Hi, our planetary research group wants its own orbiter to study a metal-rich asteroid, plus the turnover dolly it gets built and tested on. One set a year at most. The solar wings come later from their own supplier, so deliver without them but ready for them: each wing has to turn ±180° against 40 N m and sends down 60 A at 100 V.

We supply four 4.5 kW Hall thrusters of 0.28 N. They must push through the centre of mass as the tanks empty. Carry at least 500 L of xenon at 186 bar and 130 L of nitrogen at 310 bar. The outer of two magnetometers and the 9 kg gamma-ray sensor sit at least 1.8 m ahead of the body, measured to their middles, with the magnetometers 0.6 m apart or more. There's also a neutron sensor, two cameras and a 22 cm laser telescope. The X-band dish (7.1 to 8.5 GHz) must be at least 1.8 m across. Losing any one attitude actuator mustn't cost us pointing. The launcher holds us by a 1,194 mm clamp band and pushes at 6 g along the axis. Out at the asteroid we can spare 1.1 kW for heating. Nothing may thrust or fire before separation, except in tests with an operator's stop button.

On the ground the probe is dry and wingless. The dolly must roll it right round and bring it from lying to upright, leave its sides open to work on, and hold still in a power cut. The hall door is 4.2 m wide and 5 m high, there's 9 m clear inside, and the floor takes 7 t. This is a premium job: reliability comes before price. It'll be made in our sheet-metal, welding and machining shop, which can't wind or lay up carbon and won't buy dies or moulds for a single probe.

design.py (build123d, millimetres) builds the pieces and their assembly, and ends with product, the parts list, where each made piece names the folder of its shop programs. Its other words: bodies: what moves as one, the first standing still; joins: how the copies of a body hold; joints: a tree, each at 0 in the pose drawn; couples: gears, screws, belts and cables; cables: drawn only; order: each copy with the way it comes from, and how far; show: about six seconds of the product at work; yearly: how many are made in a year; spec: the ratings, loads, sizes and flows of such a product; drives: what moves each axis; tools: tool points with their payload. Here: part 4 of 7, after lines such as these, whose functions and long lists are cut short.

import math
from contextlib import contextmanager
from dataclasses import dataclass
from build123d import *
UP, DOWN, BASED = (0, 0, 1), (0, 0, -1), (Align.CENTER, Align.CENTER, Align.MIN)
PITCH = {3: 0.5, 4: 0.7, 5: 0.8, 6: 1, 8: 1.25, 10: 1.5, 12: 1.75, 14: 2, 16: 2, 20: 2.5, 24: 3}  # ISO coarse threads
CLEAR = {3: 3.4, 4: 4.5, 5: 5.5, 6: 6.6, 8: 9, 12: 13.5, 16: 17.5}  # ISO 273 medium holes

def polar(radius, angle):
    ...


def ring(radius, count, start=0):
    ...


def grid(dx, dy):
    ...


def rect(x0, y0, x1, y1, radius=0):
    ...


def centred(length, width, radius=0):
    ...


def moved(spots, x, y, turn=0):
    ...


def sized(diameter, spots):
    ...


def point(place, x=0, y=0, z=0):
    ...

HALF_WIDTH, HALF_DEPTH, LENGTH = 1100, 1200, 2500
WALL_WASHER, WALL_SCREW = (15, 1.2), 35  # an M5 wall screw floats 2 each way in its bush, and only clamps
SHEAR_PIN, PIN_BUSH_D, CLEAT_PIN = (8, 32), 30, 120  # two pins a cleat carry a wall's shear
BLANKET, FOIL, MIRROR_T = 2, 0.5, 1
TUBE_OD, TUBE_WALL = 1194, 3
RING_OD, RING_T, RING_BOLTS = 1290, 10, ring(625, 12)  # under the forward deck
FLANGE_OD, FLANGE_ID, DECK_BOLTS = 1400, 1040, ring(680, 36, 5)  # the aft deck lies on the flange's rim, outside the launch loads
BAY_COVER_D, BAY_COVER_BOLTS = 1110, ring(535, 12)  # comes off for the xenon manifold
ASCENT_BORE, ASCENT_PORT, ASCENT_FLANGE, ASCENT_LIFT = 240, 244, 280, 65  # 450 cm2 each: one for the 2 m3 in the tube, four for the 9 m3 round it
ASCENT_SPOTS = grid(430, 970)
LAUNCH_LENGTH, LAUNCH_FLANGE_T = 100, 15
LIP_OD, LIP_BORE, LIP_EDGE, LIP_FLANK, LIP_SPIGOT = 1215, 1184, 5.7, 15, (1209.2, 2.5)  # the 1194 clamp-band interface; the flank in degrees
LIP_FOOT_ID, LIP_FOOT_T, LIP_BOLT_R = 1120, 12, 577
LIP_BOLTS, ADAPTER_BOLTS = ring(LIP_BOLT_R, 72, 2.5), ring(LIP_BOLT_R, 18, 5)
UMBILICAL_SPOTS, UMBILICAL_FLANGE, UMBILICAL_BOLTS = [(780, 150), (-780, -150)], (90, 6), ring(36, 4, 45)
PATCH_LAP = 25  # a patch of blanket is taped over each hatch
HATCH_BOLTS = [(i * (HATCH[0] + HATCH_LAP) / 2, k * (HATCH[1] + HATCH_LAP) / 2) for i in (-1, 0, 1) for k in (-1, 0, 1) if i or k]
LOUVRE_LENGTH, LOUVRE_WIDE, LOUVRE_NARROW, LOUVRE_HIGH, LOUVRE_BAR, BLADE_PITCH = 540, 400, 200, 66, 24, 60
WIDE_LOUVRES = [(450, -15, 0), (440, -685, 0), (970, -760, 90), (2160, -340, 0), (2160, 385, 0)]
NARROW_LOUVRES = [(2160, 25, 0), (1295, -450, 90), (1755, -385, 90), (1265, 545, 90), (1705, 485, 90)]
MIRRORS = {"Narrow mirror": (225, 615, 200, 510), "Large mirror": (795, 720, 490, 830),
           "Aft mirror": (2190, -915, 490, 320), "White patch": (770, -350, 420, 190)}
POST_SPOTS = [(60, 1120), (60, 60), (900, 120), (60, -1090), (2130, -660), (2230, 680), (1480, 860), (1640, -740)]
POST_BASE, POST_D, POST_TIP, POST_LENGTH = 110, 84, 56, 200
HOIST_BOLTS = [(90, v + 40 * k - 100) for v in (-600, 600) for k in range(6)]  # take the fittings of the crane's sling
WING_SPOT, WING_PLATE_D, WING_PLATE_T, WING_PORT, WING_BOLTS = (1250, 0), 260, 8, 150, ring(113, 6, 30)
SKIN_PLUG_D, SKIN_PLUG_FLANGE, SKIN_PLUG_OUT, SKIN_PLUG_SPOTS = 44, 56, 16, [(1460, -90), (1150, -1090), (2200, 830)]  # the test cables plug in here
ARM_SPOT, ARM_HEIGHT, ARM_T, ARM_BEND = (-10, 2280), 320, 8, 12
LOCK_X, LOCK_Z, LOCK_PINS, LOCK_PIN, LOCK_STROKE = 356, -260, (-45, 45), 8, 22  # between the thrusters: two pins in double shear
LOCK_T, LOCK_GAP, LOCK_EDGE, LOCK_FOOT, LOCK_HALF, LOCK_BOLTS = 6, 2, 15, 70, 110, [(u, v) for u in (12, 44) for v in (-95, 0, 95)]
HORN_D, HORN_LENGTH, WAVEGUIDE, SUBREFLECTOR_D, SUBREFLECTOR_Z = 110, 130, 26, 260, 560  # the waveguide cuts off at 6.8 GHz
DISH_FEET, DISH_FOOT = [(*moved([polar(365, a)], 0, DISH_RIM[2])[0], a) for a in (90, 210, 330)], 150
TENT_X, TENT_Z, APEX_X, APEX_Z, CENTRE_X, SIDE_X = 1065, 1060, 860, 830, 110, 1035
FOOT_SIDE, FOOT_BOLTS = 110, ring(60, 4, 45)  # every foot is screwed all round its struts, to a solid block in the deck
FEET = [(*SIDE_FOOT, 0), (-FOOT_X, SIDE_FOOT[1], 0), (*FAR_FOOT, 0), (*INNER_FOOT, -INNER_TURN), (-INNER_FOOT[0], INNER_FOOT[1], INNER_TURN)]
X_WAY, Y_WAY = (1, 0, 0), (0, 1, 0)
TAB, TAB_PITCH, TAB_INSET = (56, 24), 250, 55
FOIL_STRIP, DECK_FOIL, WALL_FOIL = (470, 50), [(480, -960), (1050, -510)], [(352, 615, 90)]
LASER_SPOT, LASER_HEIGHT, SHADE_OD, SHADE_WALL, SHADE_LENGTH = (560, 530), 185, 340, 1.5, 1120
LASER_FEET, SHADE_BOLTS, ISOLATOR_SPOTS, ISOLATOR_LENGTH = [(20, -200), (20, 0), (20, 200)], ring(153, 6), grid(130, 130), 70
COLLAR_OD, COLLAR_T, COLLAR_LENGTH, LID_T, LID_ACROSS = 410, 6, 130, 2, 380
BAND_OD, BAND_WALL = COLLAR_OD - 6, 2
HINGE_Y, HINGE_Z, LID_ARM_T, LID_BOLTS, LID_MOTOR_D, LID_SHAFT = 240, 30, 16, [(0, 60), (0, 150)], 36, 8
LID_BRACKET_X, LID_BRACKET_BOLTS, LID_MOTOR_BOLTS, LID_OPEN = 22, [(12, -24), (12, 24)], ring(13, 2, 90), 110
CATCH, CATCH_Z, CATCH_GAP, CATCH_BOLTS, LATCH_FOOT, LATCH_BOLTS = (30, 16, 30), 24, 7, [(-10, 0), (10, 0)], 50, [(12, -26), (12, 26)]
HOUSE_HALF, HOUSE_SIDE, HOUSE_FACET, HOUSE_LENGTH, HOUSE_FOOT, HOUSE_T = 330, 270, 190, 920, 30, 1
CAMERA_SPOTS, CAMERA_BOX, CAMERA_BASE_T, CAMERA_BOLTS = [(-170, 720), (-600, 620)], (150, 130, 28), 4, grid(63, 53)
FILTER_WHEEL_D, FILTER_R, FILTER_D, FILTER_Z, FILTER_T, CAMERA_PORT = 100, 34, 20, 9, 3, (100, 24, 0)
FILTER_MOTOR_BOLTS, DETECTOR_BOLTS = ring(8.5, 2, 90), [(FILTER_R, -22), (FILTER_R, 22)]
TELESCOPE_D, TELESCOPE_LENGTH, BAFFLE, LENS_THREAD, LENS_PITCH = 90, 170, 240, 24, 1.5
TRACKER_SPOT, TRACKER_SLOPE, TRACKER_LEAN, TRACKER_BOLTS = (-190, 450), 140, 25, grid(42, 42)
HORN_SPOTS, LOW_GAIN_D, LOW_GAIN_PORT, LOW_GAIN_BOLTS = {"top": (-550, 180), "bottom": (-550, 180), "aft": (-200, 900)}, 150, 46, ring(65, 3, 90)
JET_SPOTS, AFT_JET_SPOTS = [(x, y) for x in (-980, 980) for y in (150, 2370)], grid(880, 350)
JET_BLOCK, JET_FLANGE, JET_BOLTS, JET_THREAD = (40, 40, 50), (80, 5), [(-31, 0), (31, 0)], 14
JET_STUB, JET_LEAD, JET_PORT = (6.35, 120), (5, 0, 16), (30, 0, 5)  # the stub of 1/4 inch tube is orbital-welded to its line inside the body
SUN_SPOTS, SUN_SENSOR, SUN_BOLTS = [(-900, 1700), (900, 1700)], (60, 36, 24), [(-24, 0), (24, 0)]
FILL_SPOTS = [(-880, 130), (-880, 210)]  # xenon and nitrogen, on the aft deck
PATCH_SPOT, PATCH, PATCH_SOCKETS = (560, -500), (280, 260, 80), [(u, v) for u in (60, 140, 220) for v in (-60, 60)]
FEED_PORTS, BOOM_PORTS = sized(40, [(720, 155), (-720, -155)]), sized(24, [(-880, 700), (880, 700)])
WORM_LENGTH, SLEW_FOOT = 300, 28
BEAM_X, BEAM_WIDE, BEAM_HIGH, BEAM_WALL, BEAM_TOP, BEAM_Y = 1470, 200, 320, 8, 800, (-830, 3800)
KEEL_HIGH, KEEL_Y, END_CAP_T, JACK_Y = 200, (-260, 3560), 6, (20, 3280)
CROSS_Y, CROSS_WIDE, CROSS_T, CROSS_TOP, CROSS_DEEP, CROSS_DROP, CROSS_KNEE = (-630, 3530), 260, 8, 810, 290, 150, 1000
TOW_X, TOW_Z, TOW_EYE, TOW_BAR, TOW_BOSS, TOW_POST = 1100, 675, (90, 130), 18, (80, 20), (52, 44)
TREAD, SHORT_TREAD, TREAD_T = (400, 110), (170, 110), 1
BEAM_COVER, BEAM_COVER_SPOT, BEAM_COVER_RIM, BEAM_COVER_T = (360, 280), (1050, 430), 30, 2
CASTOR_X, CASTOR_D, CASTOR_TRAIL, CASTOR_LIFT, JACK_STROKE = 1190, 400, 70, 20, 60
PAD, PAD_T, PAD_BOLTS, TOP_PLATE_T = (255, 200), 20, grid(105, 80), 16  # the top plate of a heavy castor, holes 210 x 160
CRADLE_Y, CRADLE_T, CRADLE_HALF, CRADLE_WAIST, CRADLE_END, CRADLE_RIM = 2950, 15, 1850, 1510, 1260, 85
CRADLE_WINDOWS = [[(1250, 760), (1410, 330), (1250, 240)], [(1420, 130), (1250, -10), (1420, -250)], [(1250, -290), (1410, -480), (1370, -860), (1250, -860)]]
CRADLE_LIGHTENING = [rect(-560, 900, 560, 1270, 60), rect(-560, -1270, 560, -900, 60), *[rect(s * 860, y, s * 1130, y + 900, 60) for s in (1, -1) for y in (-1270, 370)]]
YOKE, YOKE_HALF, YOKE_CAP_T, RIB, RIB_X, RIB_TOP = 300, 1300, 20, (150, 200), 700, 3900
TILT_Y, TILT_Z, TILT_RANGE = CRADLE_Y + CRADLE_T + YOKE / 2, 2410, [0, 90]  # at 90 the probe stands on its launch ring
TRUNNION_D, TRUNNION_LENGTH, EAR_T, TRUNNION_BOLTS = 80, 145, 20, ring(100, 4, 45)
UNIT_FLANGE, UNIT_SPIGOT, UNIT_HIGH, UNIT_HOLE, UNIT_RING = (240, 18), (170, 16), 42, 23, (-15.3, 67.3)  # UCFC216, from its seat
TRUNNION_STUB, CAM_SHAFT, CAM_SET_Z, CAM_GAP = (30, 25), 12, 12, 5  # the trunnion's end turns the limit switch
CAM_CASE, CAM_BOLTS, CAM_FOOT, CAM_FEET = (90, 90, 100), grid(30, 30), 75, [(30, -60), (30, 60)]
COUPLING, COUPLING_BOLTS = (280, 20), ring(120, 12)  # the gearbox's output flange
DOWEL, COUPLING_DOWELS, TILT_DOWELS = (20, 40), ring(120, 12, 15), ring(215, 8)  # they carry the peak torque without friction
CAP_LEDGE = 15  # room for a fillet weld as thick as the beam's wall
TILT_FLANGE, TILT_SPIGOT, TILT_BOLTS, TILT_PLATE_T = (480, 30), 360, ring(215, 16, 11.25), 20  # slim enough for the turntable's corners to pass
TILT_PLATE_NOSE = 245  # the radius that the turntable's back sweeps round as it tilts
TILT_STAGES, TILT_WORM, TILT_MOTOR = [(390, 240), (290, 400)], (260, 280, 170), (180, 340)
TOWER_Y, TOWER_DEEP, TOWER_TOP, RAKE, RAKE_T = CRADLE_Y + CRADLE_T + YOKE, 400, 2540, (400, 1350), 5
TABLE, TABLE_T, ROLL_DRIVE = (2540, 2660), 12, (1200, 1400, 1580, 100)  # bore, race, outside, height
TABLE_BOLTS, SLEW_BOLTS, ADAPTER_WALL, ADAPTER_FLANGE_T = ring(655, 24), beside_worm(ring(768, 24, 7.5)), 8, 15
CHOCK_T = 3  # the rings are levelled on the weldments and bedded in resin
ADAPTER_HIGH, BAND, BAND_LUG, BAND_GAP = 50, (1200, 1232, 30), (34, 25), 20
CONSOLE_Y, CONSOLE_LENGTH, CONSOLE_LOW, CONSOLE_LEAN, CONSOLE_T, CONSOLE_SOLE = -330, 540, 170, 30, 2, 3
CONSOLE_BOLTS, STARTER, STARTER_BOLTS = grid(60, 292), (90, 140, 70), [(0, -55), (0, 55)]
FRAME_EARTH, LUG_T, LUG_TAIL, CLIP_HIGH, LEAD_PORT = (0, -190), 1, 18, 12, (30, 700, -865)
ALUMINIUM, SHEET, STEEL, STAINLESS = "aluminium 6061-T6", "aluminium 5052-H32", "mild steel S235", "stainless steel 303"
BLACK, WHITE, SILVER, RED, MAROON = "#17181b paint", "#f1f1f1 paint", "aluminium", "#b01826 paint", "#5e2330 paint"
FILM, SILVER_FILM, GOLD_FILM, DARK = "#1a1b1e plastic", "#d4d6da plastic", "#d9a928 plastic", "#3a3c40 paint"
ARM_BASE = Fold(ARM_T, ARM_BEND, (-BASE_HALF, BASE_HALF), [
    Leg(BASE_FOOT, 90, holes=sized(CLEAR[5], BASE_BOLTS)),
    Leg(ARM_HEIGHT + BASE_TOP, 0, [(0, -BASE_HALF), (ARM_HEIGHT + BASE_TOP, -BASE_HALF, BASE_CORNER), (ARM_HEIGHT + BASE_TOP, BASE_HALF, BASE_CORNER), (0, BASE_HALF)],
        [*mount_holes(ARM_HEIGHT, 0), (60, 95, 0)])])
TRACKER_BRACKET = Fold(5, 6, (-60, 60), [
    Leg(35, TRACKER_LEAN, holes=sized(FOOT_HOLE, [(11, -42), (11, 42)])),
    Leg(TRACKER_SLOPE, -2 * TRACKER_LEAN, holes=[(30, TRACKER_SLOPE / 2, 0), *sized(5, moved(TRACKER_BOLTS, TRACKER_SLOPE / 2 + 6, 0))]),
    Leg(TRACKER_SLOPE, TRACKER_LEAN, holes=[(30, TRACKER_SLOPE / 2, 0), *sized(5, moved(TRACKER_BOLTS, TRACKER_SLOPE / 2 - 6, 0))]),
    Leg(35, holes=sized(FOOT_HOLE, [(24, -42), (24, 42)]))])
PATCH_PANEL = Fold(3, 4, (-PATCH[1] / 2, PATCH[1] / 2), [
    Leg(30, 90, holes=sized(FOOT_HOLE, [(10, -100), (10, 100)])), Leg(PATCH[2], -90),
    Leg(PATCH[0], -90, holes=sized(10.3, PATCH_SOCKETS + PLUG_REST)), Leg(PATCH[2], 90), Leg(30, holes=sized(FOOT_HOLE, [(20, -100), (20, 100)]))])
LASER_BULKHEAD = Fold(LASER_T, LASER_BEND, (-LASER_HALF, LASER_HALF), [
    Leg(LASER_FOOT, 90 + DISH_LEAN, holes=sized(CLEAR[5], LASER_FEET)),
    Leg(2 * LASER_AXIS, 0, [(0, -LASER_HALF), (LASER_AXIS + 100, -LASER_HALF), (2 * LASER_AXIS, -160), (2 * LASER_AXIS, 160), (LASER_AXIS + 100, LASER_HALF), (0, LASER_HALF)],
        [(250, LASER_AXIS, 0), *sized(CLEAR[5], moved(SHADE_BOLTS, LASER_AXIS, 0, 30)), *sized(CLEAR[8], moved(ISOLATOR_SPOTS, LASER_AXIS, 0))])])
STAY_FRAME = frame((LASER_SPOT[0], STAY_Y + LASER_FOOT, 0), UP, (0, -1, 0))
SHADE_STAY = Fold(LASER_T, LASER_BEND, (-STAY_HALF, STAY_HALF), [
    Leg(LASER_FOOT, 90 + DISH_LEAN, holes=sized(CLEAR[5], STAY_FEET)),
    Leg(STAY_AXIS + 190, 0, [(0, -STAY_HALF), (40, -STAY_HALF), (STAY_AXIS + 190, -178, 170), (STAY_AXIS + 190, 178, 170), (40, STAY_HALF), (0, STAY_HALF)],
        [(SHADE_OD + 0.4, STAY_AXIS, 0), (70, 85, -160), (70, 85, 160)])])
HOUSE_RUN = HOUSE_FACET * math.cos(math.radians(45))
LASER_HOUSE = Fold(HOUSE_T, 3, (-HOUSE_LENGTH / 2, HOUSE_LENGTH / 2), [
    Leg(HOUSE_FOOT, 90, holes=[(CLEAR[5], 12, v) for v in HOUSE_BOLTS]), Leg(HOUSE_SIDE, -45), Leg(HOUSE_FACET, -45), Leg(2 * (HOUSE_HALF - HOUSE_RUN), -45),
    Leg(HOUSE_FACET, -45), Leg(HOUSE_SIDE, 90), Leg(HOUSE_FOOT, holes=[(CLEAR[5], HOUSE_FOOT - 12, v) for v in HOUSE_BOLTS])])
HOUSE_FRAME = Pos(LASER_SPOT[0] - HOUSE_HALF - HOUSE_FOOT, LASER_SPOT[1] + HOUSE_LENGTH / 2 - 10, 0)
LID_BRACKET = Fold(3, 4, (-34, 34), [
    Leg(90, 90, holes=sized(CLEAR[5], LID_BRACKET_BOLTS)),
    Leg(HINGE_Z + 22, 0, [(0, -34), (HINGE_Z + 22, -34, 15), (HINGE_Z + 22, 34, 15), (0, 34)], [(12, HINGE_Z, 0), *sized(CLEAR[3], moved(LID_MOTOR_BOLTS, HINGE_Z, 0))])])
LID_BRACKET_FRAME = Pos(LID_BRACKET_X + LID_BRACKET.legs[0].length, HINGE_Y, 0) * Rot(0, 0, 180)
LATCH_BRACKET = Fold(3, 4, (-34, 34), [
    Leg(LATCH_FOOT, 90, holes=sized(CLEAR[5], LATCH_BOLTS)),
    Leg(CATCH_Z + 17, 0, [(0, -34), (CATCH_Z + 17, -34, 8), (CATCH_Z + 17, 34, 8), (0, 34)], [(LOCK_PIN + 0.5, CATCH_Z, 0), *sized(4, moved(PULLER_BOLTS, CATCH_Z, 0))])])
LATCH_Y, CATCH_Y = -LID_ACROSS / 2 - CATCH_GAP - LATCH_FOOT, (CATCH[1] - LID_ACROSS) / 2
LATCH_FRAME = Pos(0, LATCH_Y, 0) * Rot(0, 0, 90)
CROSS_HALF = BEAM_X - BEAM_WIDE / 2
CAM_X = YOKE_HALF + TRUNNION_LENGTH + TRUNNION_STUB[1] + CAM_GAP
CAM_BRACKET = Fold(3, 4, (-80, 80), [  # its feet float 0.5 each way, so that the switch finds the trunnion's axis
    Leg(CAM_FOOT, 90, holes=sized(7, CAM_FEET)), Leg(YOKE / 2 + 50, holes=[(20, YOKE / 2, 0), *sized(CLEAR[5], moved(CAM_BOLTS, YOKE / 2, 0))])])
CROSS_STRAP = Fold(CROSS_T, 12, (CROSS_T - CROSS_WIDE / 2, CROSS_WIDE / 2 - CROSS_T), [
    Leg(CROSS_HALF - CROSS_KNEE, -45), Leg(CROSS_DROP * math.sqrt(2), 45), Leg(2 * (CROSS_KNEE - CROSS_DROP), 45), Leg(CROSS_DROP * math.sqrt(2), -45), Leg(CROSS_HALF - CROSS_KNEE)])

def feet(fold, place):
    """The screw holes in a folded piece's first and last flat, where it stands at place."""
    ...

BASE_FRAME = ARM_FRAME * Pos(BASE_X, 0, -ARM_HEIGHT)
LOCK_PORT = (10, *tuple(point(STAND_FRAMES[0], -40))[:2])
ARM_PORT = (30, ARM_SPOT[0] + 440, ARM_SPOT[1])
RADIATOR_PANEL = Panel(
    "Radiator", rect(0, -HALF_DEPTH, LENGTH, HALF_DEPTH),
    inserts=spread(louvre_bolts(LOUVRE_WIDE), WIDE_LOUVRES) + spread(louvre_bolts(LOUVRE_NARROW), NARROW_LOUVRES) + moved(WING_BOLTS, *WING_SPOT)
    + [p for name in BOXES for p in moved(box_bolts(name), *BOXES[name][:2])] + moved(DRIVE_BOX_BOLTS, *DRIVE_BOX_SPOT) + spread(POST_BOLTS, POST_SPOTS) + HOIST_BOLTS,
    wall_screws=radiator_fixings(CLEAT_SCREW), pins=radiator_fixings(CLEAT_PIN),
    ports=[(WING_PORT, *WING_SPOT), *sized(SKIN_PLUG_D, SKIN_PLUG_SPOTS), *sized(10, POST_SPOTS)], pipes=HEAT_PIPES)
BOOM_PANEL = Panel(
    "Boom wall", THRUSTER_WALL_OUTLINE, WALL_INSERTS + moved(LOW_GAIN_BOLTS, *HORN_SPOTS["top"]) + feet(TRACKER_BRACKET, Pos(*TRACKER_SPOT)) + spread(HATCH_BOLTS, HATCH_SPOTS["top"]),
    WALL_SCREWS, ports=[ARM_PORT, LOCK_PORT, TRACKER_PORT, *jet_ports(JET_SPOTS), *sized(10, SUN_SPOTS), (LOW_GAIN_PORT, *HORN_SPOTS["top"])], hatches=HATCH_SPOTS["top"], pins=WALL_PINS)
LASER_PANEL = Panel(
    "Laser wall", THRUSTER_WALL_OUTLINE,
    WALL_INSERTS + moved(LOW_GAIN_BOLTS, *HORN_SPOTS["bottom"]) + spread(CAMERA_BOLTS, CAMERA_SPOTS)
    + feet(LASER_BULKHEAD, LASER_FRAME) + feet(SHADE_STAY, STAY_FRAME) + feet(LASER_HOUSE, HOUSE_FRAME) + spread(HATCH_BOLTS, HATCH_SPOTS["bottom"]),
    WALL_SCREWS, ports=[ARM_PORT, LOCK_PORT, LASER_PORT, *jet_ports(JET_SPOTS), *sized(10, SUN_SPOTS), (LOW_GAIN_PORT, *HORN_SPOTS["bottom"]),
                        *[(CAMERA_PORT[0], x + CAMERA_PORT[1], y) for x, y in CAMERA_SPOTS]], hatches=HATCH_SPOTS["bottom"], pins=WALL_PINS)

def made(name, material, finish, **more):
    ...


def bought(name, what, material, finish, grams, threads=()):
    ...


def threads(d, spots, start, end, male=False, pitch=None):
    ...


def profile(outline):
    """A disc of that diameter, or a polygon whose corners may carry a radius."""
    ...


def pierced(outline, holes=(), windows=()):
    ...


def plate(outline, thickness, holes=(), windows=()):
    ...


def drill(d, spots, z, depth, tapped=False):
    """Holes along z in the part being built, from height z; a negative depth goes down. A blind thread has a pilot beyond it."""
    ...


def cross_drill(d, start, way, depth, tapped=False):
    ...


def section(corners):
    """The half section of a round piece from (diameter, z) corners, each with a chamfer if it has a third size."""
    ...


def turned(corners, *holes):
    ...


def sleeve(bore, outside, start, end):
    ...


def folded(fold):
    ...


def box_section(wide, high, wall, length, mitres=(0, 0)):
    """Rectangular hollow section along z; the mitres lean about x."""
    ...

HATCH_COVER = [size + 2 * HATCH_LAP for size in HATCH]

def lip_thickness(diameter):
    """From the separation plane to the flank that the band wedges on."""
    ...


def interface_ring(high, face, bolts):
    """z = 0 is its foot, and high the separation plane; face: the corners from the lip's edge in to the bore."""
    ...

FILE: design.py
@made("Tape tab", "aluminium 1050-H14", "#d8d8dc paint")
def make_tape_tab():
    return plate(centred(*TAB), FOIL)


@made("Foil strip", "PET", GOLD_FILM)
def make_foil_strip():
    return plate(centred(*FOIL_STRIP), FOIL)


@made("Foil patch", "PET", GOLD_FILM)
def make_foil_patch():
    return plate([(0, 0), (420, 20), (520, 90), (520, 190), (330, 190), (60, 90)], FOIL)


def footprint(fold, place, margin=2):
    corners = [point(place * fold.frame(k), u, v) for k, u in ((0, 0), (len(fold.legs) - 1, fold.legs[-1].length * (len(fold.legs) > 2))) for v in fold.span]
    return rect(min(p.X for p in corners) - margin, min(p.Y for p in corners) - margin, max(p.X for p in corners) + margin, max(p.Y for p in corners) + margin)


def wall_cutouts(panel, horn):
    holes = sized(WALL_WASHER[0] + 3, panel.wall_screws) + sized(SHEAR_PIN[0] + 4, panel.pins) + [ARM_PORT, LOCK_PORT, (LOW_GAIN_D + 4, *HORN_SPOTS[horn])]
    suns = [moved(centred(SUN_SENSOR[0] + 4, SUN_SENSOR[1] + 4), *s) for s in SUN_SPOTS]
    hatches = [moved(centred(*[size + 4 for size in HATCH_COVER]), *s) for s in panel.hatches]
    stands = moved(centred(2 * (LOCK_FOOT + LOCK_GAP) + ARM_T + 4, 2 * LOCK_HALF + 4), ARM_SPOT[0] - LOCK_X, ARM_SPOT[1])
    return holes, [moved(centred(JET_FLANGE[0] + 4, JET_BLOCK[1] + 4), *s) for s in JET_SPOTS] + suns + hatches + [footprint(ARM_BASE, BASE_FRAME), stands]


RADIATOR_CUTOUTS = ([moved(centred(LOUVRE_LENGTH + 4, LOUVRE_WIDE + 4), *s) for s in WIDE_LOUVRES] + [moved(centred(LOUVRE_LENGTH + 4, LOUVRE_NARROW + 4), *s) for s in NARROW_LOUVRES]
                    + [moved(centred(a + 2, b + 2), u, v) for u, v, a, b in MIRRORS.values()])
RADIATOR_HOLES = (sized(WALL_WASHER[0] + 3, RADIATOR_PANEL.wall_screws) + sized(POST_BASE + 2, POST_SPOTS) + sized(SKIN_PLUG_FLANGE + 4, SKIN_PLUG_SPOTS) + [(WING_PLATE_D + 4, *WING_SPOT)])
BLANKET_OUTLINE, END_OUTLINE = rect(-HALF_WIDTH, 0, HALF_WIDTH, LENGTH), centred(2 * HALF_WIDTH, 2 * HALF_DEPTH)


@made("Radiator blanket", "fabric", "#2c2e32 plastic")
def make_radiator_blanket():
    return plate(RADIATOR_PANEL.outline, BLANKET, RADIATOR_HOLES + sized(10, HOIST_BOLTS), RADIATOR_CUTOUTS)


@made("Boom wall blanket", "fabric", FILM)
def make_boom_wall_blanket():
    holes, windows = wall_cutouts(BOOM_PANEL, "top")
    return plate(BLANKET_OUTLINE, BLANKET, holes, [*windows, footprint(TRACKER_BRACKET, Pos(*TRACKER_SPOT))])


@made("Laser wall blanket", "fabric", FILM)
def make_laser_wall_blanket():
    holes, windows = wall_cutouts(LASER_PANEL, "bottom")
    cameras = [moved(centred(CAMERA_BOX[0] + 4, CAMERA_BOX[1] + 4), *s) for s in CAMERA_SPOTS]
    return plate(BLANKET_OUTLINE, BLANKET, holes, [*windows, *cameras, footprint(LASER_HOUSE, HOUSE_FRAME), footprint(SHADE_STAY, STAY_FRAME, 4)])


@made("Forward blanket", "fabric", FILM)
def make_forward_blanket():
    corners = [rect(s * (APEX_X - 12), APEX_Z - 2, s * (TENT_X + 0.2), TENT_Z + 0.2) for s in (1, -1)]
    soles = [moved(centred(FOOT_SIDE + 0.4, FOOT_SIDE + 0.4), *s) for s in FEET]
    return plate(END_OUTLINE, BLANKET, sized(18, RING_BOLTS) + sized(DISH_FOOT + 4, DISH_FEET) + FEED_PORTS + BOOM_PORTS, [*corners, *soles, footprint(PATCH_PANEL, Pos(*PATCH_SPOT))])


@made("Aft blanket", "fabric", FILM)
def make_aft_blanket():
    jets = [moved(centred(JET_FLANGE[0] + 4, JET_BLOCK[1] + 4), *s) for s in AFT_JET_SPOTS + FILL_SPOTS]
    holes = [(FLANGE_OD + 6, 0, 0), (LOW_GAIN_D + 4, *HORN_SPOTS["aft"]), *sized(ASCENT_FLANGE + 4, ASCENT_SPOTS), *sized(UMBILICAL_FLANGE[0] + 4, UMBILICAL_SPOTS)]
    return plate(END_OUTLINE, BLANKET, holes, jets)


@made("Bay blanket", "fabric", FILM)
def make_bay_blanket():
    return plate(BAY_COVER_D, BLANKET, [(ASCENT_FLANGE + 4, 0, 0), *sized(WALL_WASHER[0] + 3, BAY_COVER_BOLTS)])


HATCH_PATCH = centred(*[size + 2 * PATCH_LAP for size in HATCH_COVER])


@made("Hatch blanket", "fabric", FILM)
def make_hatch_blanket():
    return plate(HATCH_PATCH, BLANKET, sized(10, HATCH_BOLTS))


# ---- Laser terminal
LID_MOTOR = "planetary geared stepper 36 mm with output potentiometer, 28 V, 264 to 1, 3 N m, D shaft 8"


@made("Laser bulkhead", SHEET, DARK)
def make_laser_bulkhead():
    return folded(LASER_BULKHEAD)


@made("Sunshade stay", SHEET, BLACK)
def make_sunshade_stay():
    return folded(SHADE_STAY)


@made("Laser house", SHEET, "#8d9096 paint")
def make_laser_house():
    return folded(LASER_HOUSE)


@made("Laser house end", "fabric", "#8d9096 plastic")
def make_laser_house_end():
    half = [(HOUSE_HALF + HOUSE_T, 0), (HOUSE_HALF + HOUSE_T, HOUSE_SIDE), (HOUSE_HALF - HOUSE_RUN, HOUSE_SIDE + HOUSE_RUN + HOUSE_T)]
    return plate(half + [(-x, y) for x, y in half[::-1]], BLANKET)


@made("Sunshade", SHEET, "#8d9096 paint")
def make_sunshade():
    return sleeve(SHADE_OD - 2 * SHADE_WALL, SHADE_OD, 0, SHADE_LENGTH)


@made("Sunshade flange", ALUMINIUM, BLACK)
def make_sunshade_flange():
    return plate(SHADE_OD - 2 * SHADE_WALL - 0.4, 12, [(270, 0, 0), *sized(5, SHADE_BOLTS)])


@made("Collar ring", ALUMINIUM, BLACK)
def make_collar_ring():
    return plate(COLLAR_OD, COLLAR_T, [(SHADE_OD + 0.4, 0, 0)])


@made("Collar band", SHEET, BLACK)
def make_collar_band():
    return sleeve(BAND_OD - 2 * BAND_WALL, BAND_OD, 0, COLLAR_LENGTH - 2 * COLLAR_T)


@made("Mouth ring", ALUMINIUM, BLACK)
def make_mouth_ring():
    with BuildPart() as mouth:
        with BuildSketch():
            Circle(COLLAR_OD / 2)
            add(profile(rect(-30, 0, LID_BRACKET_X + 100, HINGE_Y + 40, 10)))
            add(profile(rect(-38, LATCH_Y, 38, 0, 6)))
            Circle(SHADE_OD / 2 + 0.2, mode=Mode.SUBTRACT)
            add(profile(rect(-38, CATCH_Y - 5, 18, CATCH_Y + 5, 4)), mode=Mode.SUBTRACT)  # clears the heads of the catch's screws
        extrude(amount=COLLAR_T)
        drill(5, feet(LID_BRACKET, LID_BRACKET_FRAME) + feet(LATCH_BRACKET, LATCH_FRAME), 0, COLLAR_T)
    return mouth.part


@made("Laser lid", ALUMINIUM, "gold")
def make_laser_lid():
    return plate([(*p, 10) for p in ring(LID_ACROSS / 2 / math.cos(math.pi / 8), 8, 22.5)], LID_T, sized(CLEAR[4], LID_BOLTS + moved(CATCH_BOLTS, 0, CATCH_Y)))


LID_GAP = 1
LID_SEAT = HINGE_Z - LID_GAP - LID_T


@made("Lid arm", ALUMINIUM, BLACK)
def make_lid_arm():  # x runs from the hinge to the lid, y away from the lid's face
    reach = HINGE_Y - LID_BOLTS[0][1] + 12
    with BuildPart() as arm:
        add(plate([(-15, -15, 10), (35, -15, 7), (48, -LID_SEAT, 3), (reach, -LID_SEAT, 2), (reach, 12 - LID_SEAT, 4), (30, 15, 10), (-15, 15, 10)], LID_ARM_T, [(LID_SHAFT, 0, 0)]))
        cross_drill(4, (0, 15, LID_ARM_T / 2), (0, -1, 0), 15)
        for _, y in LID_BOLTS:
            cross_drill(4, (HINGE_Y - y, -LID_SEAT, LID_ARM_T / 2), Y_WAY, 8, True)
    return arm.part


@made("Lid motor bracket", SHEET, BLACK)
def make_lid_motor_bracket():
    return folded(LID_BRACKET)


@made("Latch bracket", SHEET, BLACK)
def make_latch_bracket():
    return folded(LATCH_BRACKET)


@made("Lid catch", ALUMINIUM, BLACK)
def make_lid_catch():  # stands on its edge y = 0; a pin puller holds it through the launch
    wide, thick, high = CATCH
    with BuildPart() as catch:
        add(plate([(-wide / 2, 0), (wide / 2, 0), (wide / 2, high, 10), (-wide / 2, high, 10)], thick, [(LOCK_PIN + 0.5, 0, CATCH_Z - LID_GAP - LID_T)]))
        for x, _ in CATCH_BOLTS:
            cross_drill(4, (x, 0, thick / 2), Y_WAY, 8, True)
    return catch.part


def gear_motor(diameter, length, shaft, bolts):
    return turned([(0, -length), (diameter - 4, -length, 1), (diameter - 4, -length / 2), (diameter, -length / 2), (diameter, 0, 0.5), (shaft + 0.1, 0), (shaft + 0.1, -10), (0, -10)], (3, bolts, 0, -7))


def flatted_shaft(diameter, length):
    with BuildPart() as shaft:
        with Locations((0, 0, -9.5)):
            Cylinder(diameter / 2 - 0.015, length + 9.5, align=BASED)
        with Locations((diameter / 2 - 0.5, 0, 6)):
            Box(2, diameter, length, align=(Align.MIN, Align.CENTER, Align.MIN), mode=Mode.SUBTRACT)
    return shaft.part


@bought("Lid motor", LID_MOTOR, "steel", BLACK, 260, threads(3, LID_MOTOR_BOLTS, 0, -7))
def make_lid_motor():
    return gear_motor(LID_MOTOR_D, 62, LID_SHAFT, LID_MOTOR_BOLTS)


@bought("Lid motor shaft", LID_MOTOR, "steel", "steel", 20)
def make_lid_motor_shaft():
    return flatted_shaft(LID_SHAFT, LID_BRACKET_X + 3 + LID_ARM_T / 2)


@bought("Isolation strut", "active isolation and pointing strut, 70 long, M8 thread at each end", "titanium", "gold", 600,
        threads(8, [(0, 0)], 0, 16) + threads(8, [(0, 0)], ISOLATOR_LENGTH, ISOLATOR_LENGTH - 16))
def make_isolation_strut():
    return turned([(0, 16), (8, 16), (8, 0), (26, 0), (26, 12), (36, 12), (36, 52), (22, 52), (22, ISOLATOR_LENGTH), (8, ISOLATOR_LENGTH), (8, ISOLATOR_LENGTH - 16), (0, ISOLATOR_LENGTH - 16)])


@bought("Laser transceiver", "optical transceiver: 22 cm telescope, 4 W laser and photon-counting camera", "silicon carbide and aluminium", DARK, 20000)
def make_laser_transceiver():
    half = section([(220, -50), (236, -50), (236, 0), (260, 0), (260, 230), (0, 230), (0, 200), (220, 180)])
    with BuildPart() as unit:
        with BuildSketch():
            RectangleRounded(290, 290, 14)
            Circle(110, mode=Mode.SUBTRACT)
        extrude(amount=10)
        revolve(half, Axis.Z)
        with Locations((0, 0, 230)):
            Box(180, 150, 110, align=BASED)  # laser and camera
        drill(CLEAR[8], ISOLATOR_SPOTS, 0, 10)
    return unit.part


# ---- Cameras, trackers, antennas, jets
FILTER_MOTOR = "planetary geared stepper 24 mm with output potentiometer, 28 V, 25 to 1, 0.2 N m, D shaft 5"
FILTER_HUB_TOP = 14
CAMERA_ROOF = 6


@made("Camera base", ALUMINIUM, BLACK)
def make_camera_base():
    return plate(centred(*CAMERA_BOX[:2], 8), CAMERA_BASE_T, [(8, 0, 0), (FILTER_D, FILTER_R, 0), *sized(CLEAR[5], CAMERA_BOLTS), *sized(CLEAR[3], FILTER_MOTOR_BOLTS + DETECTOR_BOLTS)])


@made("Filter housing", ALUMINIUM, BLACK)
def make_filter_housing():  # z = 0 is its open side
    length, width, height = CAMERA_BOX
    with BuildPart() as housing:
        with BuildSketch():
            RectangleRounded(length, width, 8)
        extrude(amount=height)
        drill(FILTER_WHEEL_D + 8, [(0, 0)], 0, height - CAMERA_ROOF)
        drill(LENS_THREAD, [(FILTER_R, 0)], 0, height)
        drill(CLEAR[5], CAMERA_BOLTS, 0, height)
    return housing.part


@made("Filter wheel", ALUMINIUM, BLACK)
def make_filter_wheel():
    half = section([(5, 0), (FILTER_WHEEL_D, 0, 0.3), (FILTER_WHEEL_D, FILTER_T, 0.3), (18, FILTER_T), (18, FILTER_HUB_TOP, 0.5), (5, FILTER_HUB_TOP)])
    with BuildPart() as wheel:
        revolve(half, Axis.Z)
        drill(FILTER_D, ring(FILTER_R, 8), 0, FILTER_T)
        cross_drill(3, (9, 0, 9), (-1, 0, 0), 9)
    return wheel.part


@bought("Filter", "interference filter, glass disc 19.9 x 3", "glass", "clear", 2)
def make_filter():
    return plate(FILTER_D - 0.1, FILTER_T)


@bought("Filter motor", FILTER_MOTOR, "steel", "steel", 80, threads(3, FILTER_MOTOR_BOLTS, 0, -7))
def make_filter_motor():
    return gear_motor(24, 46, 5, FILTER_MOTOR_BOLTS)


@bought("Filter motor shaft", FILTER_MOTOR, "steel", "steel", 5)
def make_filter_motor_shaft():
    return flatted_shaft(5, FILTER_Z + FILTER_HUB_TOP)


@bought("Detector", "CCD camera head, 1648 x 1214 pixels, 28 V", "aluminium", "gold", 600, threads(3, DETECTOR_BOLTS, 0, -7))
def make_detector():
    with BuildPart() as head:
        with Locations((FILTER_R, 0, -30)):
            Box(36, 56, 60)
        drill(16, [(FILTER_R, 0)], 0, -6)
        drill(3, DETECTOR_BOLTS, 0, -7)
    return head.part


@bought("Telescope", "catadioptric lens 148 mm f/2.9 with hood, M24 x 1.5 mount", "aluminium and glass", BLACK, 1500,
        threads(LENS_THREAD, [(0, 0)], 0, -CAMERA_ROOF, True, LENS_PITCH))
def make_telescope():
    return turned([(18, -CAMERA_ROOF), (LENS_THREAD, -CAMERA_ROOF, 0.5), (LENS_THREAD, 0), (60, 0), (60, 16), (TELESCOPE_D, 24), (TELESCOPE_D, TELESCOPE_LENGTH), (TELESCOPE_D - 20, TELESCOPE_LENGTH), (56, 100), (0, 104), (0, 10), (18, 10)])


@made("Camera baffle", ALUMINIUM, WHITE)
def make_camera_baffle():
    return plate(centred(BAFFLE, BAFFLE, 12), 1.5, [(TELESCOPE_D - 18, 0, 0)])


@made("Tracker bracket", SHEET, BLACK)
def make_tracker_bracket():
    return folded(TRACKER_BRACKET)


@bought("Star tracker", "star tracker with baffle, 28 V", "aluminium", DARK, 2000)
def make_star_tracker():
    half = section([(0, 5), (80, 5), (80, 70), (64, 70), (64, 90), (100, 190), (96, 190), (56, 95), (0, 98)])
    with BuildPart() as tracker:
        Box(100, 100, 5, align=BASED)
        revolve(half, Axis.Z)
        drill(CLEAR[5], TRACKER_BOLTS, 0, 5)
    return tracker.part


@made("Low-gain antenna", ALUMINIUM, SILVER)
def make_low_gain_antenna():
    return turned([(WAVEGUIDE, 0), (LOW_GAIN_D, 0, 0.5), (LOW_GAIN_D, 5, 0.5), (112, 5), (112, 70, 0.5), (104, 70), (40, 30), (WAVEGUIDE, 30)], (CLEAR[5], LOW_GAIN_BOLTS, 0, 5))


@bought("Sun sensor", "coarse sun sensor, four photodiodes on a pyramid", "aluminium", "gold", 60)
def make_sun_sensor():
    with BuildPart() as sensor:
        Box(*SUN_SENSOR[:2], 5, align=BASED)
        with BuildSketch():
            Rectangle(SUN_SENSOR[1], SUN_SENSOR[1])
        extrude(amount=SUN_SENSOR[2], taper=25)
        drill(CLEAR[5], SUN_BOLTS, 0, 5)
    return sensor.part


@made("Jet block", ALUMINIUM, BLACK)
def make_jet_block():
    with BuildPart() as block:
        with BuildSketch():
            RectangleRounded(JET_FLANGE[0], JET_BLOCK[1], 5)
        extrude(amount=JET_FLANGE[1])
        with BuildSketch():
            RectangleRounded(*JET_BLOCK[:2], 5)
        extrude(amount=JET_BLOCK[2])
        drill(CLEAR[5], JET_BOLTS, 0, JET_FLANGE[1])
        drill(10, [(0, 0)], JET_BLOCK[2], -JET_THREAD)
        drill(10 - PITCH[10], [(0, 0)], 0, JET_BLOCK[2])  # the valve's tube stub passes through; the block holds no gas
        drill(JET_LEAD[0], [JET_LEAD[1:]], 0, JET_BLOCK[2])
    return block.part


VALVE_STEM = [(4, -JET_STUB[1]), (JET_STUB[0], -JET_STUB[1]), (JET_STUB[0], -11), (10, -11, 0.6), (10, 0)]


@bought("Cold gas jet", "nitrogen cold gas thruster with solenoid valve, 28 V, all welded, 1/4 inch inlet tube, M10 mounting thread", "stainless steel", "brass", 135, threads(10, [(0, 0)], 0, -11, male=True))
def make_cold_gas_jet():
    return turned([*VALVE_STEM, (20, 0), (20, 10), (26, 10), (26, 48, 2), (10, 48), (10, 54), (18, 72), (16, 72), (2, 54), (4, 50)])


@bought("Fill valve", "fill and drain valve with sealing cap, 310 bar, all welded, 1/4 inch outlet tube, M10 mounting thread", "stainless steel", "stainless steel", 105, threads(10, [(0, 0)], 0, -11, male=True))
def make_fill_valve():
    return turned([*VALVE_STEM, (22, 0), (22, 16), (14, 16), (14, 24), (20, 24), (20, 42, 2), (0, 42), (0, 20), (4, 20)])


@made("Test panel", SHEET, "copper")
def make_test_panel():  # its sockets take the two arming plugs and the cables of the ground rack
    return folded(PATCH_PANEL)


# ---- Dolly
KEEL_LENGTH, KEEL_MITRES = KEEL_Y[1] - KEEL_Y[0], (-45, 45)
CRADLE_R = (CRADLE_HALF ** 2 + (CRADLE_WAIST - CRADLE_END) ** 2) / (2 * (CRADLE_WAIST - CRADLE_END))
CRADLE_ARC = 2 * math.degrees(math.asin(CRADLE_HALF / CRADLE_R))
TABLE_Y = CRADLE_Y - ROLL_DRIVE[3] - 2 * CHOCK_T
ADAPTER_Y = LENGTH + LAUNCH_LENGTH + ADAPTER_HIGH  # the foot of the adapter ring
DRUM_Y = ADAPTER_Y + CHOCK_T + ADAPTER_FLANGE_T
TILT_GEARBOX = "planetary gearbox with flanged output, dowel holes in both flanges, self-locking worm stage and 400 V 1.5 kW motor, 36000 N m, 54000 N m peak, strain-gauged ring gear with a relay that opens at 36000 N m"
TRUNNION_BEARING = "self-aligning piloted flange bearing UCFC216, bore 80, spigot 170, four M20, locked by set screws"
CAM_SWITCH = "rotary cam limit switch, direct drive, four cams with forced-break contacts, 24 V, D shaft 12"
JACK, TOW_RING = "hand-cranked self-locking screw jack actuator with bellows, 5 t, stroke 60, fixing holes 210 x 160", "swivel hoist ring M20, 3 t"
SLEW = "slewing ring 1400 with self-locking worm and 400 V 0.75 kW gear motor, 6000 N m"
CASTOR = "twin-wheel swivel castor 400 x 100 with foot brake, polyurethane, 3000 kg, fixing holes 210 x 160"
FIXED_CASTOR = "twin-wheel fixed castor 400 x 100 with foot brake, polyurethane, 3000 kg, fixing holes 210 x 160"
CASTOR_TOP, JACK_TOP = CROSS_TOP - CROSS_DEEP - PAD_T, BEAM_TOP - BEAM_HIGH - KEEL_HIGH - PAD_T


@made("Side beam", STEEL, WHITE)
def make_side_beam():
    with BuildPart() as beam:
        add(box_section(BEAM_WIDE, BEAM_HIGH, BEAM_WALL, BEAM_Y[1] - BEAM_Y[0]))
        for x, y in (*CONSOLE_BOLTS, FRAME_EARTH):  # the console goes on either side
            cross_drill(6, (x, BEAM_HIGH / 2, BEAM_Y[1] - CONSOLE_Y - CONSOLE_LENGTH / 2 - y), (0, -1, 0), BEAM_WALL)
    return beam.part


@made("Beam cap", STEEL, WHITE)
def make_beam_cap():
    return plate(centred(BEAM_WIDE - 6, BEAM_HIGH - 6, 14), END_CAP_T)


@made("Keel", STEEL, WHITE)
def make_keel():
    return box_section(BEAM_WIDE, KEEL_HIGH, BEAM_WALL, KEEL_LENGTH, KEEL_MITRES)


@made("Keel cap", STEEL, WHITE)
def make_keel_cap():
    return plate(centred(BEAM_WIDE - 6, (KEEL_HIGH - 12) * math.sqrt(2), 14), END_CAP_T)


@made("Cross web", STEEL, WHITE)
def make_cross_web():
    top = [(CROSS_HALF, 0), (CROSS_KNEE, 0, 20), (CROSS_KNEE - CROSS_DROP, -CROSS_DROP, 20)]
    line = top + [(-p[0], *p[1:]) for p in top[::-1]]
    return plate(line + [(p[0], p[1] - CROSS_DEEP, *p[2:]) for p in line[::-1]], CROSS_T)


@made("Cross strap", STEEL, WHITE)
def make_cross_strap():
    return folded(CROSS_STRAP)


@made("Mounting pad", STEEL, WHITE)
def make_mounting_pad():
    return plate(centred(*PAD, 15), PAD_T, sized(16, PAD_BOLTS))


@made("Tow boss", STEEL, WHITE)
def make_tow_boss():
    return plate(*TOW_BOSS, [(20, 0, 0)])


TOW_PIVOT = TOW_POST[1] - 16


@bought("Tow post", TOW_RING, "alloy steel", BLACK, 700, threads(20, [(0, 0)], 0, 1 - TOW_BOSS[1], male=True))
def make_tow_post():
    half = section([(0, 1 - TOW_BOSS[1]), (20, 1 - TOW_BOSS[1], 1.5), (20, 0), (TOW_POST[0], 0), (*TOW_POST, 5), (0, TOW_POST[1])])
    with BuildPart() as post:
        revolve(half, Axis.Z)
        cross_drill(TOW_BAR + 0.6, (-TOW_POST[0], 0, TOW_PIVOT), X_WAY, 2 * TOW_POST[0])
    return post.part

@bought("Tow eye", TOW_RING, "alloy steel", BLACK, 700)
def make_tow_eye():  # hangs from its post, clear of the web
    half, long = (TOW_EYE[0] - TOW_BAR) / 2, TOW_EYE[1]
    line = profile([(-half, 0, 10), (half, 0, 10), (half, -long, half - 2), (-half, -long, half - 2)]).wire()
    with BuildPart() as eye:
        with BuildSketch(Plane(line @ 0, z_dir=line % 0)):
            Circle(TOW_BAR / 2)
        sweep(path=line)
    return eye.part


@made("Tread strip", "rubber", "black rubber")
def make_tread_strip():
    return plate(centred(*TREAD), TREAD_T)


@made("Short tread strip", "rubber", "black rubber")
def make_short_tread_strip():
    return plate(centred(*SHORT_TREAD), TREAD_T)


BEAM_COVER_BOLTS = grid(BEAM_COVER[0] / 2 - BEAM_COVER_RIM - 12, BEAM_COVER[1] / 2 - BEAM_COVER_RIM - 12)


@made("Beam cover frame", STEEL, WHITE)
def make_beam_cover_frame():
    return plate(centred(*BEAM_COVER, 10), BEAM_WALL, sized(6, BEAM_COVER_BOLTS), [centred(*[size - 2 * BEAM_COVER_RIM - 48 for size in BEAM_COVER], 10)])


@made("Beam cover", "steel DC01", DARK)
def make_beam_cover():
    return plate(centred(*[size - 2 * BEAM_COVER_RIM for size in BEAM_COVER], 6), BEAM_COVER_T, sized(CLEAR[6], BEAM_COVER_BOLTS))


@made("Tower", STEEL, WHITE)
def make_tower():
    with BuildPart() as tower:
        add(box_section(BEAM_WIDE, TOWER_DEEP, BEAM_WALL, TOWER_TOP - BEAM_TOP))
        for u, v in CAM_FEET:  # for the limit switch, on the near one
            cross_drill(6, (CAM_X + CAM_FOOT - u - BEAM_X, -TOWER_DEEP / 2, TILT_Z - BEAM_TOP + v), Y_WAY, BEAM_WALL)
    return tower.part


@made("Tower cap", STEEL, WHITE)
def make_tower_cap():
    return plate(centred(BEAM_WIDE - 6, TOWER_DEEP - 6, 14), END_CAP_T)


@made("Tower cheek", STEEL, WHITE)
def make_tower_cheek():
    return plate([(0, 0), (RAKE[0], 0), (0, RAKE[1])], RAKE_T)


RAKE_WIDE = BEAM_WIDE - 4 * BEAM_WALL


@made("Tower rake", STEEL, WHITE)
def make_tower_rake():
    return plate(centred(math.floor(math.hypot(*RAKE)), RAKE_WIDE), RAKE_T)


@made("Trunnion ear", STEEL, WHITE)
def make_trunnion_ear():  # x runs aft from the tilt axis; the trunnion comes in by the slot, and the bearing's spigot sits in the bore
    slot, nose, tail = TRUNNION_D / 2 + 5, -105, YOKE / 2 + 300
    outline = [(nose, -110), (YOKE / 2, -300), (tail, -300, 20), (tail, 120, 20), (nose + 30, 120), (nose, 90), (nose, slot), (0, slot), (0, -slot), (nose, -slot)]
    return plate(outline, EAR_T, [(UNIT_SPIGOT[0] + 0.4, 0, 0), *sized(20, TRUNNION_BOLTS)])


@made("Trunnion", STEEL, "steel")
def make_trunnion():
    stub, end, bore = TRUNNION_STUB[0], TRUNNION_LENGTH + TRUNNION_STUB[1], CAM_SHAFT + 0.1
    half = section([(0, 0), (TRUNNION_D - 0.03, 0, 2), (TRUNNION_D - 0.03, TRUNNION_LENGTH, 2), (stub, TRUNNION_LENGTH), (stub, end, 1), (bore, end), (bore, TRUNNION_LENGTH + 2), (0, TRUNNION_LENGTH + 2)])
    with BuildPart() as trunnion:
        revolve(half, Axis.Z)
        cross_drill(5, (0, 0, end - CAM_SET_Z), Y_WAY, stub)
    return trunnion.part


@made("Cam switch bracket", STEEL, WHITE)
def make_cam_switch_bracket():
    return folded(CAM_BRACKET)


@bought("Cam switch", CAM_SWITCH, "aluminium", DARK, 800, threads(5, CAM_BOLTS, 0, -10))
def make_cam_switch():
    with BuildPart() as case:
        with BuildSketch():
            RectangleRounded(*CAM_CASE[:2], 8)
        extrude(amount=-CAM_CASE[2])
        drill(CAM_SHAFT + 0.1, [(0, 0)], 0, -10)
        drill(5, CAM_BOLTS, 0, -10)
    return case.part


@bought("Cam switch shaft", CAM_SWITCH, "stainless steel", "steel", 35)
def make_cam_switch_shaft():
    return flatted_shaft(CAM_SHAFT, CAM_BRACKET.thickness + CAM_GAP + 20)


@made("Trunnion cap", STEEL, WHITE)
def make_trunnion_cap():
    return plate(centred(YOKE - 6, YOKE - 6, 14), YOKE_CAP_T, [(TRUNNION_D + 0.3, 0, 0)])


@bought("Trunnion bearing housing", TRUNNION_BEARING, "cast iron", DARK, 8500)
def make_trunnion_bearing_housing():
    (flange, thick), (spigot, deep), bore = UNIT_FLANGE, UNIT_SPIGOT, TRUNNION_D + 24.2
    return turned([(bore, -deep), (spigot, -deep, 1), (spigot, 0), (flange, 0), (flange, thick, 2), (166, thick), (158, UNIT_HIGH, 4), (bore, UNIT_HIGH)], (UNIT_HOLE, TRUNNION_BOLTS, 0, thick))


TRUNNION_SET_Z, TRUNNION_SET_ANGLES = 55, (30, 150)


@bought("Trunnion bearing ring", TRUNNION_BEARING, "bearing steel", "ground steel", 1900, [
    {"male": False, "d": 10, "pitch": PITCH[10], "from": [*polar(TRUNNION_D / 2 + 12, a), TRUNNION_SET_Z], "to": [*polar(TRUNNION_D / 2 - 1, a), TRUNNION_SET_Z]} for a in TRUNNION_SET_ANGLES])
def make_trunnion_bearing_ring():
    collar = sleeve(TRUNNION_D, TRUNNION_D + 24, *UNIT_RING)
    with BuildPart() as inner:
        add(collar)
        for angle in TRUNNION_SET_ANGLES:
            cross_drill(10, (0, 0, TRUNNION_SET_Z), (*polar(1, angle), 0), TRUNNION_D)
    return inner.part


@made("Tilt drive plate", STEEL, WHITE)
def make_tilt_drive_plate():  # x runs forward from the tilt axis
    half, tail = TILT_FLANGE[0] / 2 + 10, TILT_Y - TOWER_Y - TOWER_DEEP + 20
    outline = [(half, -half, 200), (half, half, TILT_PLATE_NOSE), (-half, half, 100), (tail, 120, 20), (tail, -350, 20), (-half, -350, 100)]
    return plate(outline, TILT_PLATE_T, [(TILT_SPIGOT + 0.4, 0, 0), *sized(16, TILT_BOLTS), *sized(DOWEL[0], TILT_DOWELS)])


TOWER_FACE = BEAM_X + BEAM_WIDE / 2
TILT_SEAT_X = TOWER_FACE + TILT_PLATE_T
COUPLING_Z = YOKE_HALF + YOKE_CAP_T - TILT_SEAT_X  # the face of the cradle beam's cap, seen from the gearbox's seat
TILT_MOTOR_Z = TILT_STAGES[-1][1] + TILT_WORM[2] / 2


@bought("Tilt drive housing", TILT_GEARBOX, "cast iron and steel", DARK, 250000)
def make_tilt_drive_housing():
    (flange, thick), ((large, middle), (small, end)), nose = TILT_FLANGE, TILT_STAGES, 2 - TILT_PLATE_T
    half = section([(160.4, nose), (TILT_SPIGOT, nose, 1), (TILT_SPIGOT, 0), (flange, 0), (flange, thick, 2), (large, thick), (large, middle, 12), (small, middle), (small, end),
                    (0, end), (0, 200), (160.4, 200)])
    with BuildPart() as housing:
        revolve(half, Axis.Z)
        with Locations((0, 0, end)):
            Box(*TILT_WORM, align=BASED)
        with Locations(Plane((-70, -TILT_WORM[1] / 2, TILT_MOTOR_Z), z_dir=(0, -1, 0))):
            Cylinder(TILT_MOTOR[0] / 2, TILT_MOTOR[1], align=BASED)
        drill(CLEAR[16], TILT_BOLTS, 0, thick)
        drill(DOWEL[0] + 0.04, TILT_DOWELS, 0, thick)
    return housing.part


@bought("Tilt drive output", TILT_GEARBOX, "alloy steel", "steel", 70000)
def make_tilt_drive_output():  # its pilot centres the cradle beam
    (flange, thick), face = COUPLING, COUPLING_Z
    return turned([(0, face - 10), (TRUNNION_D, face - 10, 2), (TRUNNION_D, face), (flange, face), (flange, face + thick, 1), (160, face + thick), (160, 199), (0, 199)],
                  (CLEAR[16], COUPLING_BOLTS, face, thick), (DOWEL[0] + 0.04, COUPLING_DOWELS, face, thick))


@made("Cradle beam", STEEL, WHITE)
def make_cradle_beam():
    return box_section(YOKE, YOKE, BEAM_WALL, 2 * YOKE_HALF)


@made("Cradle beam cap", STEEL, WHITE)
def make_cradle_beam_cap():  # x runs forward, to the cradle plate that it is welded to as well; the face for the gearbox stays bare
    half = YOKE / 2 + CAP_LEDGE
    outline = [(-half, -half, 30), (YOKE / 2, -half), (YOKE / 2, half), (-half, half, 30)]
    return plate(outline, YOKE_CAP_T, [(TRUNNION_D + 0.3, 0, 0), *sized(16, COUPLING_BOLTS), *sized(DOWEL[0], COUPLING_DOWELS)])


@made("Cradle rib", STEEL, WHITE)
def make_cradle_rib():
    return box_section(*RIB, BEAM_WALL, RIB_TOP - TILT_Z - YOKE / 2)


@made("Cradle plate", STEEL, WHITE)
def make_cradle_plate():
    windows = [profile([(s * x, y, 14) for x, y in window]) for s in (1, -1) for window in CRADLE_WINDOWS] + [profile(window) for window in CRADLE_LIGHTENING]
    with BuildPart() as cradle:
        with BuildSketch():
            with BuildLine():
                for s in (1, -1):
                    ThreePointArc((s * CRADLE_END, -CRADLE_HALF), (s * CRADLE_WAIST, 0), (s * CRADLE_END, CRADLE_HALF))
                    Line((-CRADLE_END, s * CRADLE_HALF), (CRADLE_END, s * CRADLE_HALF))
            make_face()
            Circle(ROLL_DRIVE[0] / 2, mode=Mode.SUBTRACT)
            add(windows, mode=Mode.SUBTRACT)
        extrude(amount=CRADLE_T)
        drill(12, SLEW_BOLTS, 0, CRADLE_T)
        drill(LEAD_PORT[0], [LEAD_PORT[1:]], 0, CRADLE_T)
    return cradle.part


@made("Cradle rim", STEEL, "#b9bbbd paint")
def make_cradle_rim():  # z is the axis of its arc
    with BuildPart() as rim:
        with BuildSketch(Plane.XZ):
            with Locations((CRADLE_R, 0)):
                Rectangle(BEAM_WALL, CRADLE_RIM, align=Align.MIN)
        revolve(axis=Axis.Z, revolution_arc=CRADLE_ARC)
    return rim.part


ROLL_PLUG = (430, -ROLL_DRIVE[2] / 2 - 75, CLIP_HIGH)  # where the lead enters the worm's gear motor


def chock(name, litres):
    return bought(name, f"epoxy chocking resin, poured {CHOCK_T} thick, {litres} L", "epoxy resin", "#c9741f plastic", round(1600 * litres))


@bought("Slewing ring housing", SLEW, "steel", DARK, 210000)
def make_slewing_ring_housing():
    _, race, outside, high = ROLL_DRIVE
    top, (end, y, _) = high - 12, ROLL_PLUG
    half = section([(race + 1, 0), (outside, 0), (outside, SLEW_FOOT), (outside - 90, SLEW_FOOT), (outside - 90, top), (race + 1, top)])
    with BuildPart() as housing:
        revolve(half, Axis.Z)
        with Locations(Location((0, -outside / 2, top / 2), (0, 90, 0))):
            Cylinder(top / 2 - 2, WORM_LENGTH)
        with Locations((end - 150, y, top / 2)):
            Box(300, 130, top - 4)  # the worm's gear motor
        drill(CLEAR[12], SLEW_BOLTS, 0, SLEW_FOOT)
    return housing.part


@bought("Slewing ring", SLEW, "steel", "steel", 160000, threads(12, TABLE_BOLTS, ROLL_DRIVE[3], ROLL_DRIVE[3] - 24))
def make_slewing_ring():
    bore, race, _, high = ROLL_DRIVE
    return turned([(bore, 8), (race, 8), (race, high), (bore, high)], (12, TABLE_BOLTS, high, -24))


@chock("Cradle chock", 1.2)
def make_cradle_chock():
    return plate(ROLL_DRIVE[2], CHOCK_T, [(ROLL_DRIVE[1] + 1, 0, 0), *sized(CLEAR[12], SLEW_BOLTS)])


@chock("Table chock", 1.2)
def make_table_chock():
    return plate(ROLL_DRIVE[1], CHOCK_T, [(ROLL_DRIVE[0], 0, 0), *sized(CLEAR[12], TABLE_BOLTS)])


@chock("Adapter chock", 0.4)
def make_adapter_chock():
    return plate(TUBE_OD, CHOCK_T, [(LIP_FOOT_ID, 0, 0), *sized(CLEAR[8], ADAPTER_BOLTS)])


@made("Turntable", STEEL, BLACK)
def make_turntable():
    return plate(centred(*TABLE, 20), TABLE_T, [(TUBE_OD - 30, 0, 0), *sized(CLEAR[12], TABLE_BOLTS)])


@made("Adapter drum", STEEL, "#b9bbbd paint")
def make_adapter_drum():
    return sleeve(TUBE_OD - 2 * ADAPTER_WALL, TUBE_OD, 0, TABLE_Y - TABLE_T - DRUM_Y)


@made("Adapter flange", STEEL, "#b9bbbd paint")
def make_adapter_flange():
    return plate(LIP_OD, ADAPTER_FLANGE_T, [(LIP_FOOT_ID, 0, 0), *sized(8, ADAPTER_BOLTS)])


ADAPTER_FACE = [(LIP_OD, LIP_SPIGOT[1] - 0.2), (LIP_SPIGOT[0] + 0.2, LIP_SPIGOT[1] - 0.2), (LIP_SPIGOT[0] + 0.2, 0)]


@made("Adapter ring", ALUMINIUM, SILVER)
def make_adapter_ring():  # the launcher's side of the 1194 interface: its rim centres the probe and bears its weight
    return interface_ring(ADAPTER_HIGH, ADAPTER_FACE, ADAPTER_BOLTS)


@bought("Striker", "steel hexagon pillar 17 x 38 with an M8 x 30 stud", "steel", "zinc steel", 85, threads(8, [(0, 0)], 0, -30, male=True))
def make_striker():
    stud = section([(0, -30), (8, -30, 1), (8, 0), (0, 0)])
    with BuildPart() as striker:
        revolve(stud, Axis.Z)
        with BuildSketch():
            RegularPolygon(8.5, 6, major_radius=False)
        extrude(amount=ADAPTER_HIGH - LIP_FOOT_T)
    return striker.part


BAND_SCREW_X, BAND_SCREW_Y = (BAND[1] + BAND_LUG[0]) / 2, BAND_GAP / 2 + BAND_LUG[1]


@bought("Clamp band half", "half of a 1194 ground-handling clamp band, 15 degree V shoes, M12 tension screws", "aluminium and steel", "steel", 4500,
        [{"male": False, "d": 12, "pitch": PITCH[12], "from": [BAND_SCREW_X, BAND_GAP / 2, 0], "to": [BAND_SCREW_X, BAND_SCREW_Y, 0]}])
def make_clamp_band_half():
    (bore, outside, wide), root = BAND, LIP_OD + 3
    side = [(root, lip_thickness(root)), (bore, lip_thickness(bore)), (bore, wide / 2), (outside, wide / 2)]
    half = section(side + [(d, -z) for d, z in side[::-1]])
    with BuildPart() as band:
        revolve(half, Axis.Z)
        split(bisect_by=Plane((0, BAND_GAP / 2, 0), z_dir=Y_WAY))
        with Locations(*[(s * (BAND_SCREW_X - 2), (BAND_GAP + BAND_LUG[1]) / 2, 0) for s in (1, -1)]):
            Box(BAND_LUG[0] + 4, BAND_LUG[1], wide)
        for s, d in ((1, 12), (-1, CLEAR[12])):
            cross_drill(d, (s * BAND_SCREW_X, 0, 0), Y_WAY, BAND_SCREW_Y)
    return band.part


CASTOR_AXLE, PLUG_D = CASTOR_LIFT + CASTOR_D / 2 - CASTOR_TOP, 66  # the jacks are right out, and hold the wheels off the floor


def top_plate():
    return Pos(0, 0, -TOP_PLATE_T) * pierced(centred(*PAD, 15), sized(CLEAR[16], PAD_BOLTS))


def castor_plate():
    half, top = section([(0, -40), (196, -40), (196, -TOP_PLATE_T), (0, -TOP_PLATE_T)]), top_plate()
    with BuildPart() as race:
        revolve(half, Axis.Z)
        extrude(top, amount=TOP_PLATE_T, dir=UP)
    return race.part


def castor_fork():
    half = section([(0, -70), (170, -70), (170, -40), (0, -40)])
    leg = Plane.YZ * profile([(-75, -70), (75, -70), (CASTOR_TRAIL + 55, CASTOR_AXLE - 55, 30), (CASTOR_TRAIL - 55, CASTOR_AXLE - 55, 30)])
    bar, nut = CASTOR_TRAIL + CASTOR_D / 2 + 10, extrude(RegularPolygon(37, 6), 12)
    with BuildPart() as fork:
        revolve(half, Axis.Z)
        extrude(leg, amount=45, both=True)
        with Locations(Location((0, CASTOR_TRAIL, CASTOR_AXLE), (0, 90, 0))):
            Cylinder(22, 330)
            Cylinder(40, 99.6)  # the spacer between the wheels
        with Locations(*[Plane((s * 150.2, CASTOR_TRAIL, CASTOR_AXLE), z_dir=(s, 0, 0)) for s in (1, -1)]):
            add(nut)
        with Locations((0, (CASTOR_TRAIL + bar + 40) / 2, CASTOR_AXLE - 35)):
            Box(60, bar + 40 - CASTOR_TRAIL, 12)  # the brake's pedal
        with Locations((0, bar, CASTOR_AXLE - 35)):
            Box(280, 10, 50)  # and its bar
    return fork.part


def castor_wheel():
    side = [(44.2, 50), (110, 50), (110, 20), (CASTOR_D - 90, 20), (CASTOR_D - 80, 50), (CASTOR_D, 50, 8)]
    return turned(side + [(c[0], -c[1], *c[2:]) for c in side[::-1]], (50, ring(105, 6), -20, 40))


@bought("Castor plate", CASTOR, "steel", "#8f9296 paint", 9000)
def make_castor_plate():
    return castor_plate()


@bought("Castor fork", CASTOR, "steel", "#8f9296 paint", 16000)
def make_castor_fork():
    return castor_fork()


@bought("Castor wheel", CASTOR, "cast iron and polyurethane", "#33342c plastic", 22000)
def make_castor_wheel():
    return castor_wheel()


@bought("Fixed castor fork", FIXED_CASTOR, "steel", "#8f9296 paint", 25000)
def make_fixed_castor_fork():
    parts = [castor_plate(), castor_fork()]
    with BuildPart() as fork:
        add(parts)
    return fork.part


@bought("Fixed castor wheel", FIXED_CASTOR, "cast iron and polyurethane", "#33342c plastic", 22000)
def make_fixed_castor_wheel():
    return castor_wheel()


RAM_D, RAM_FOOT, JACK_BORE = 120, (190, 25), (-44, -170)
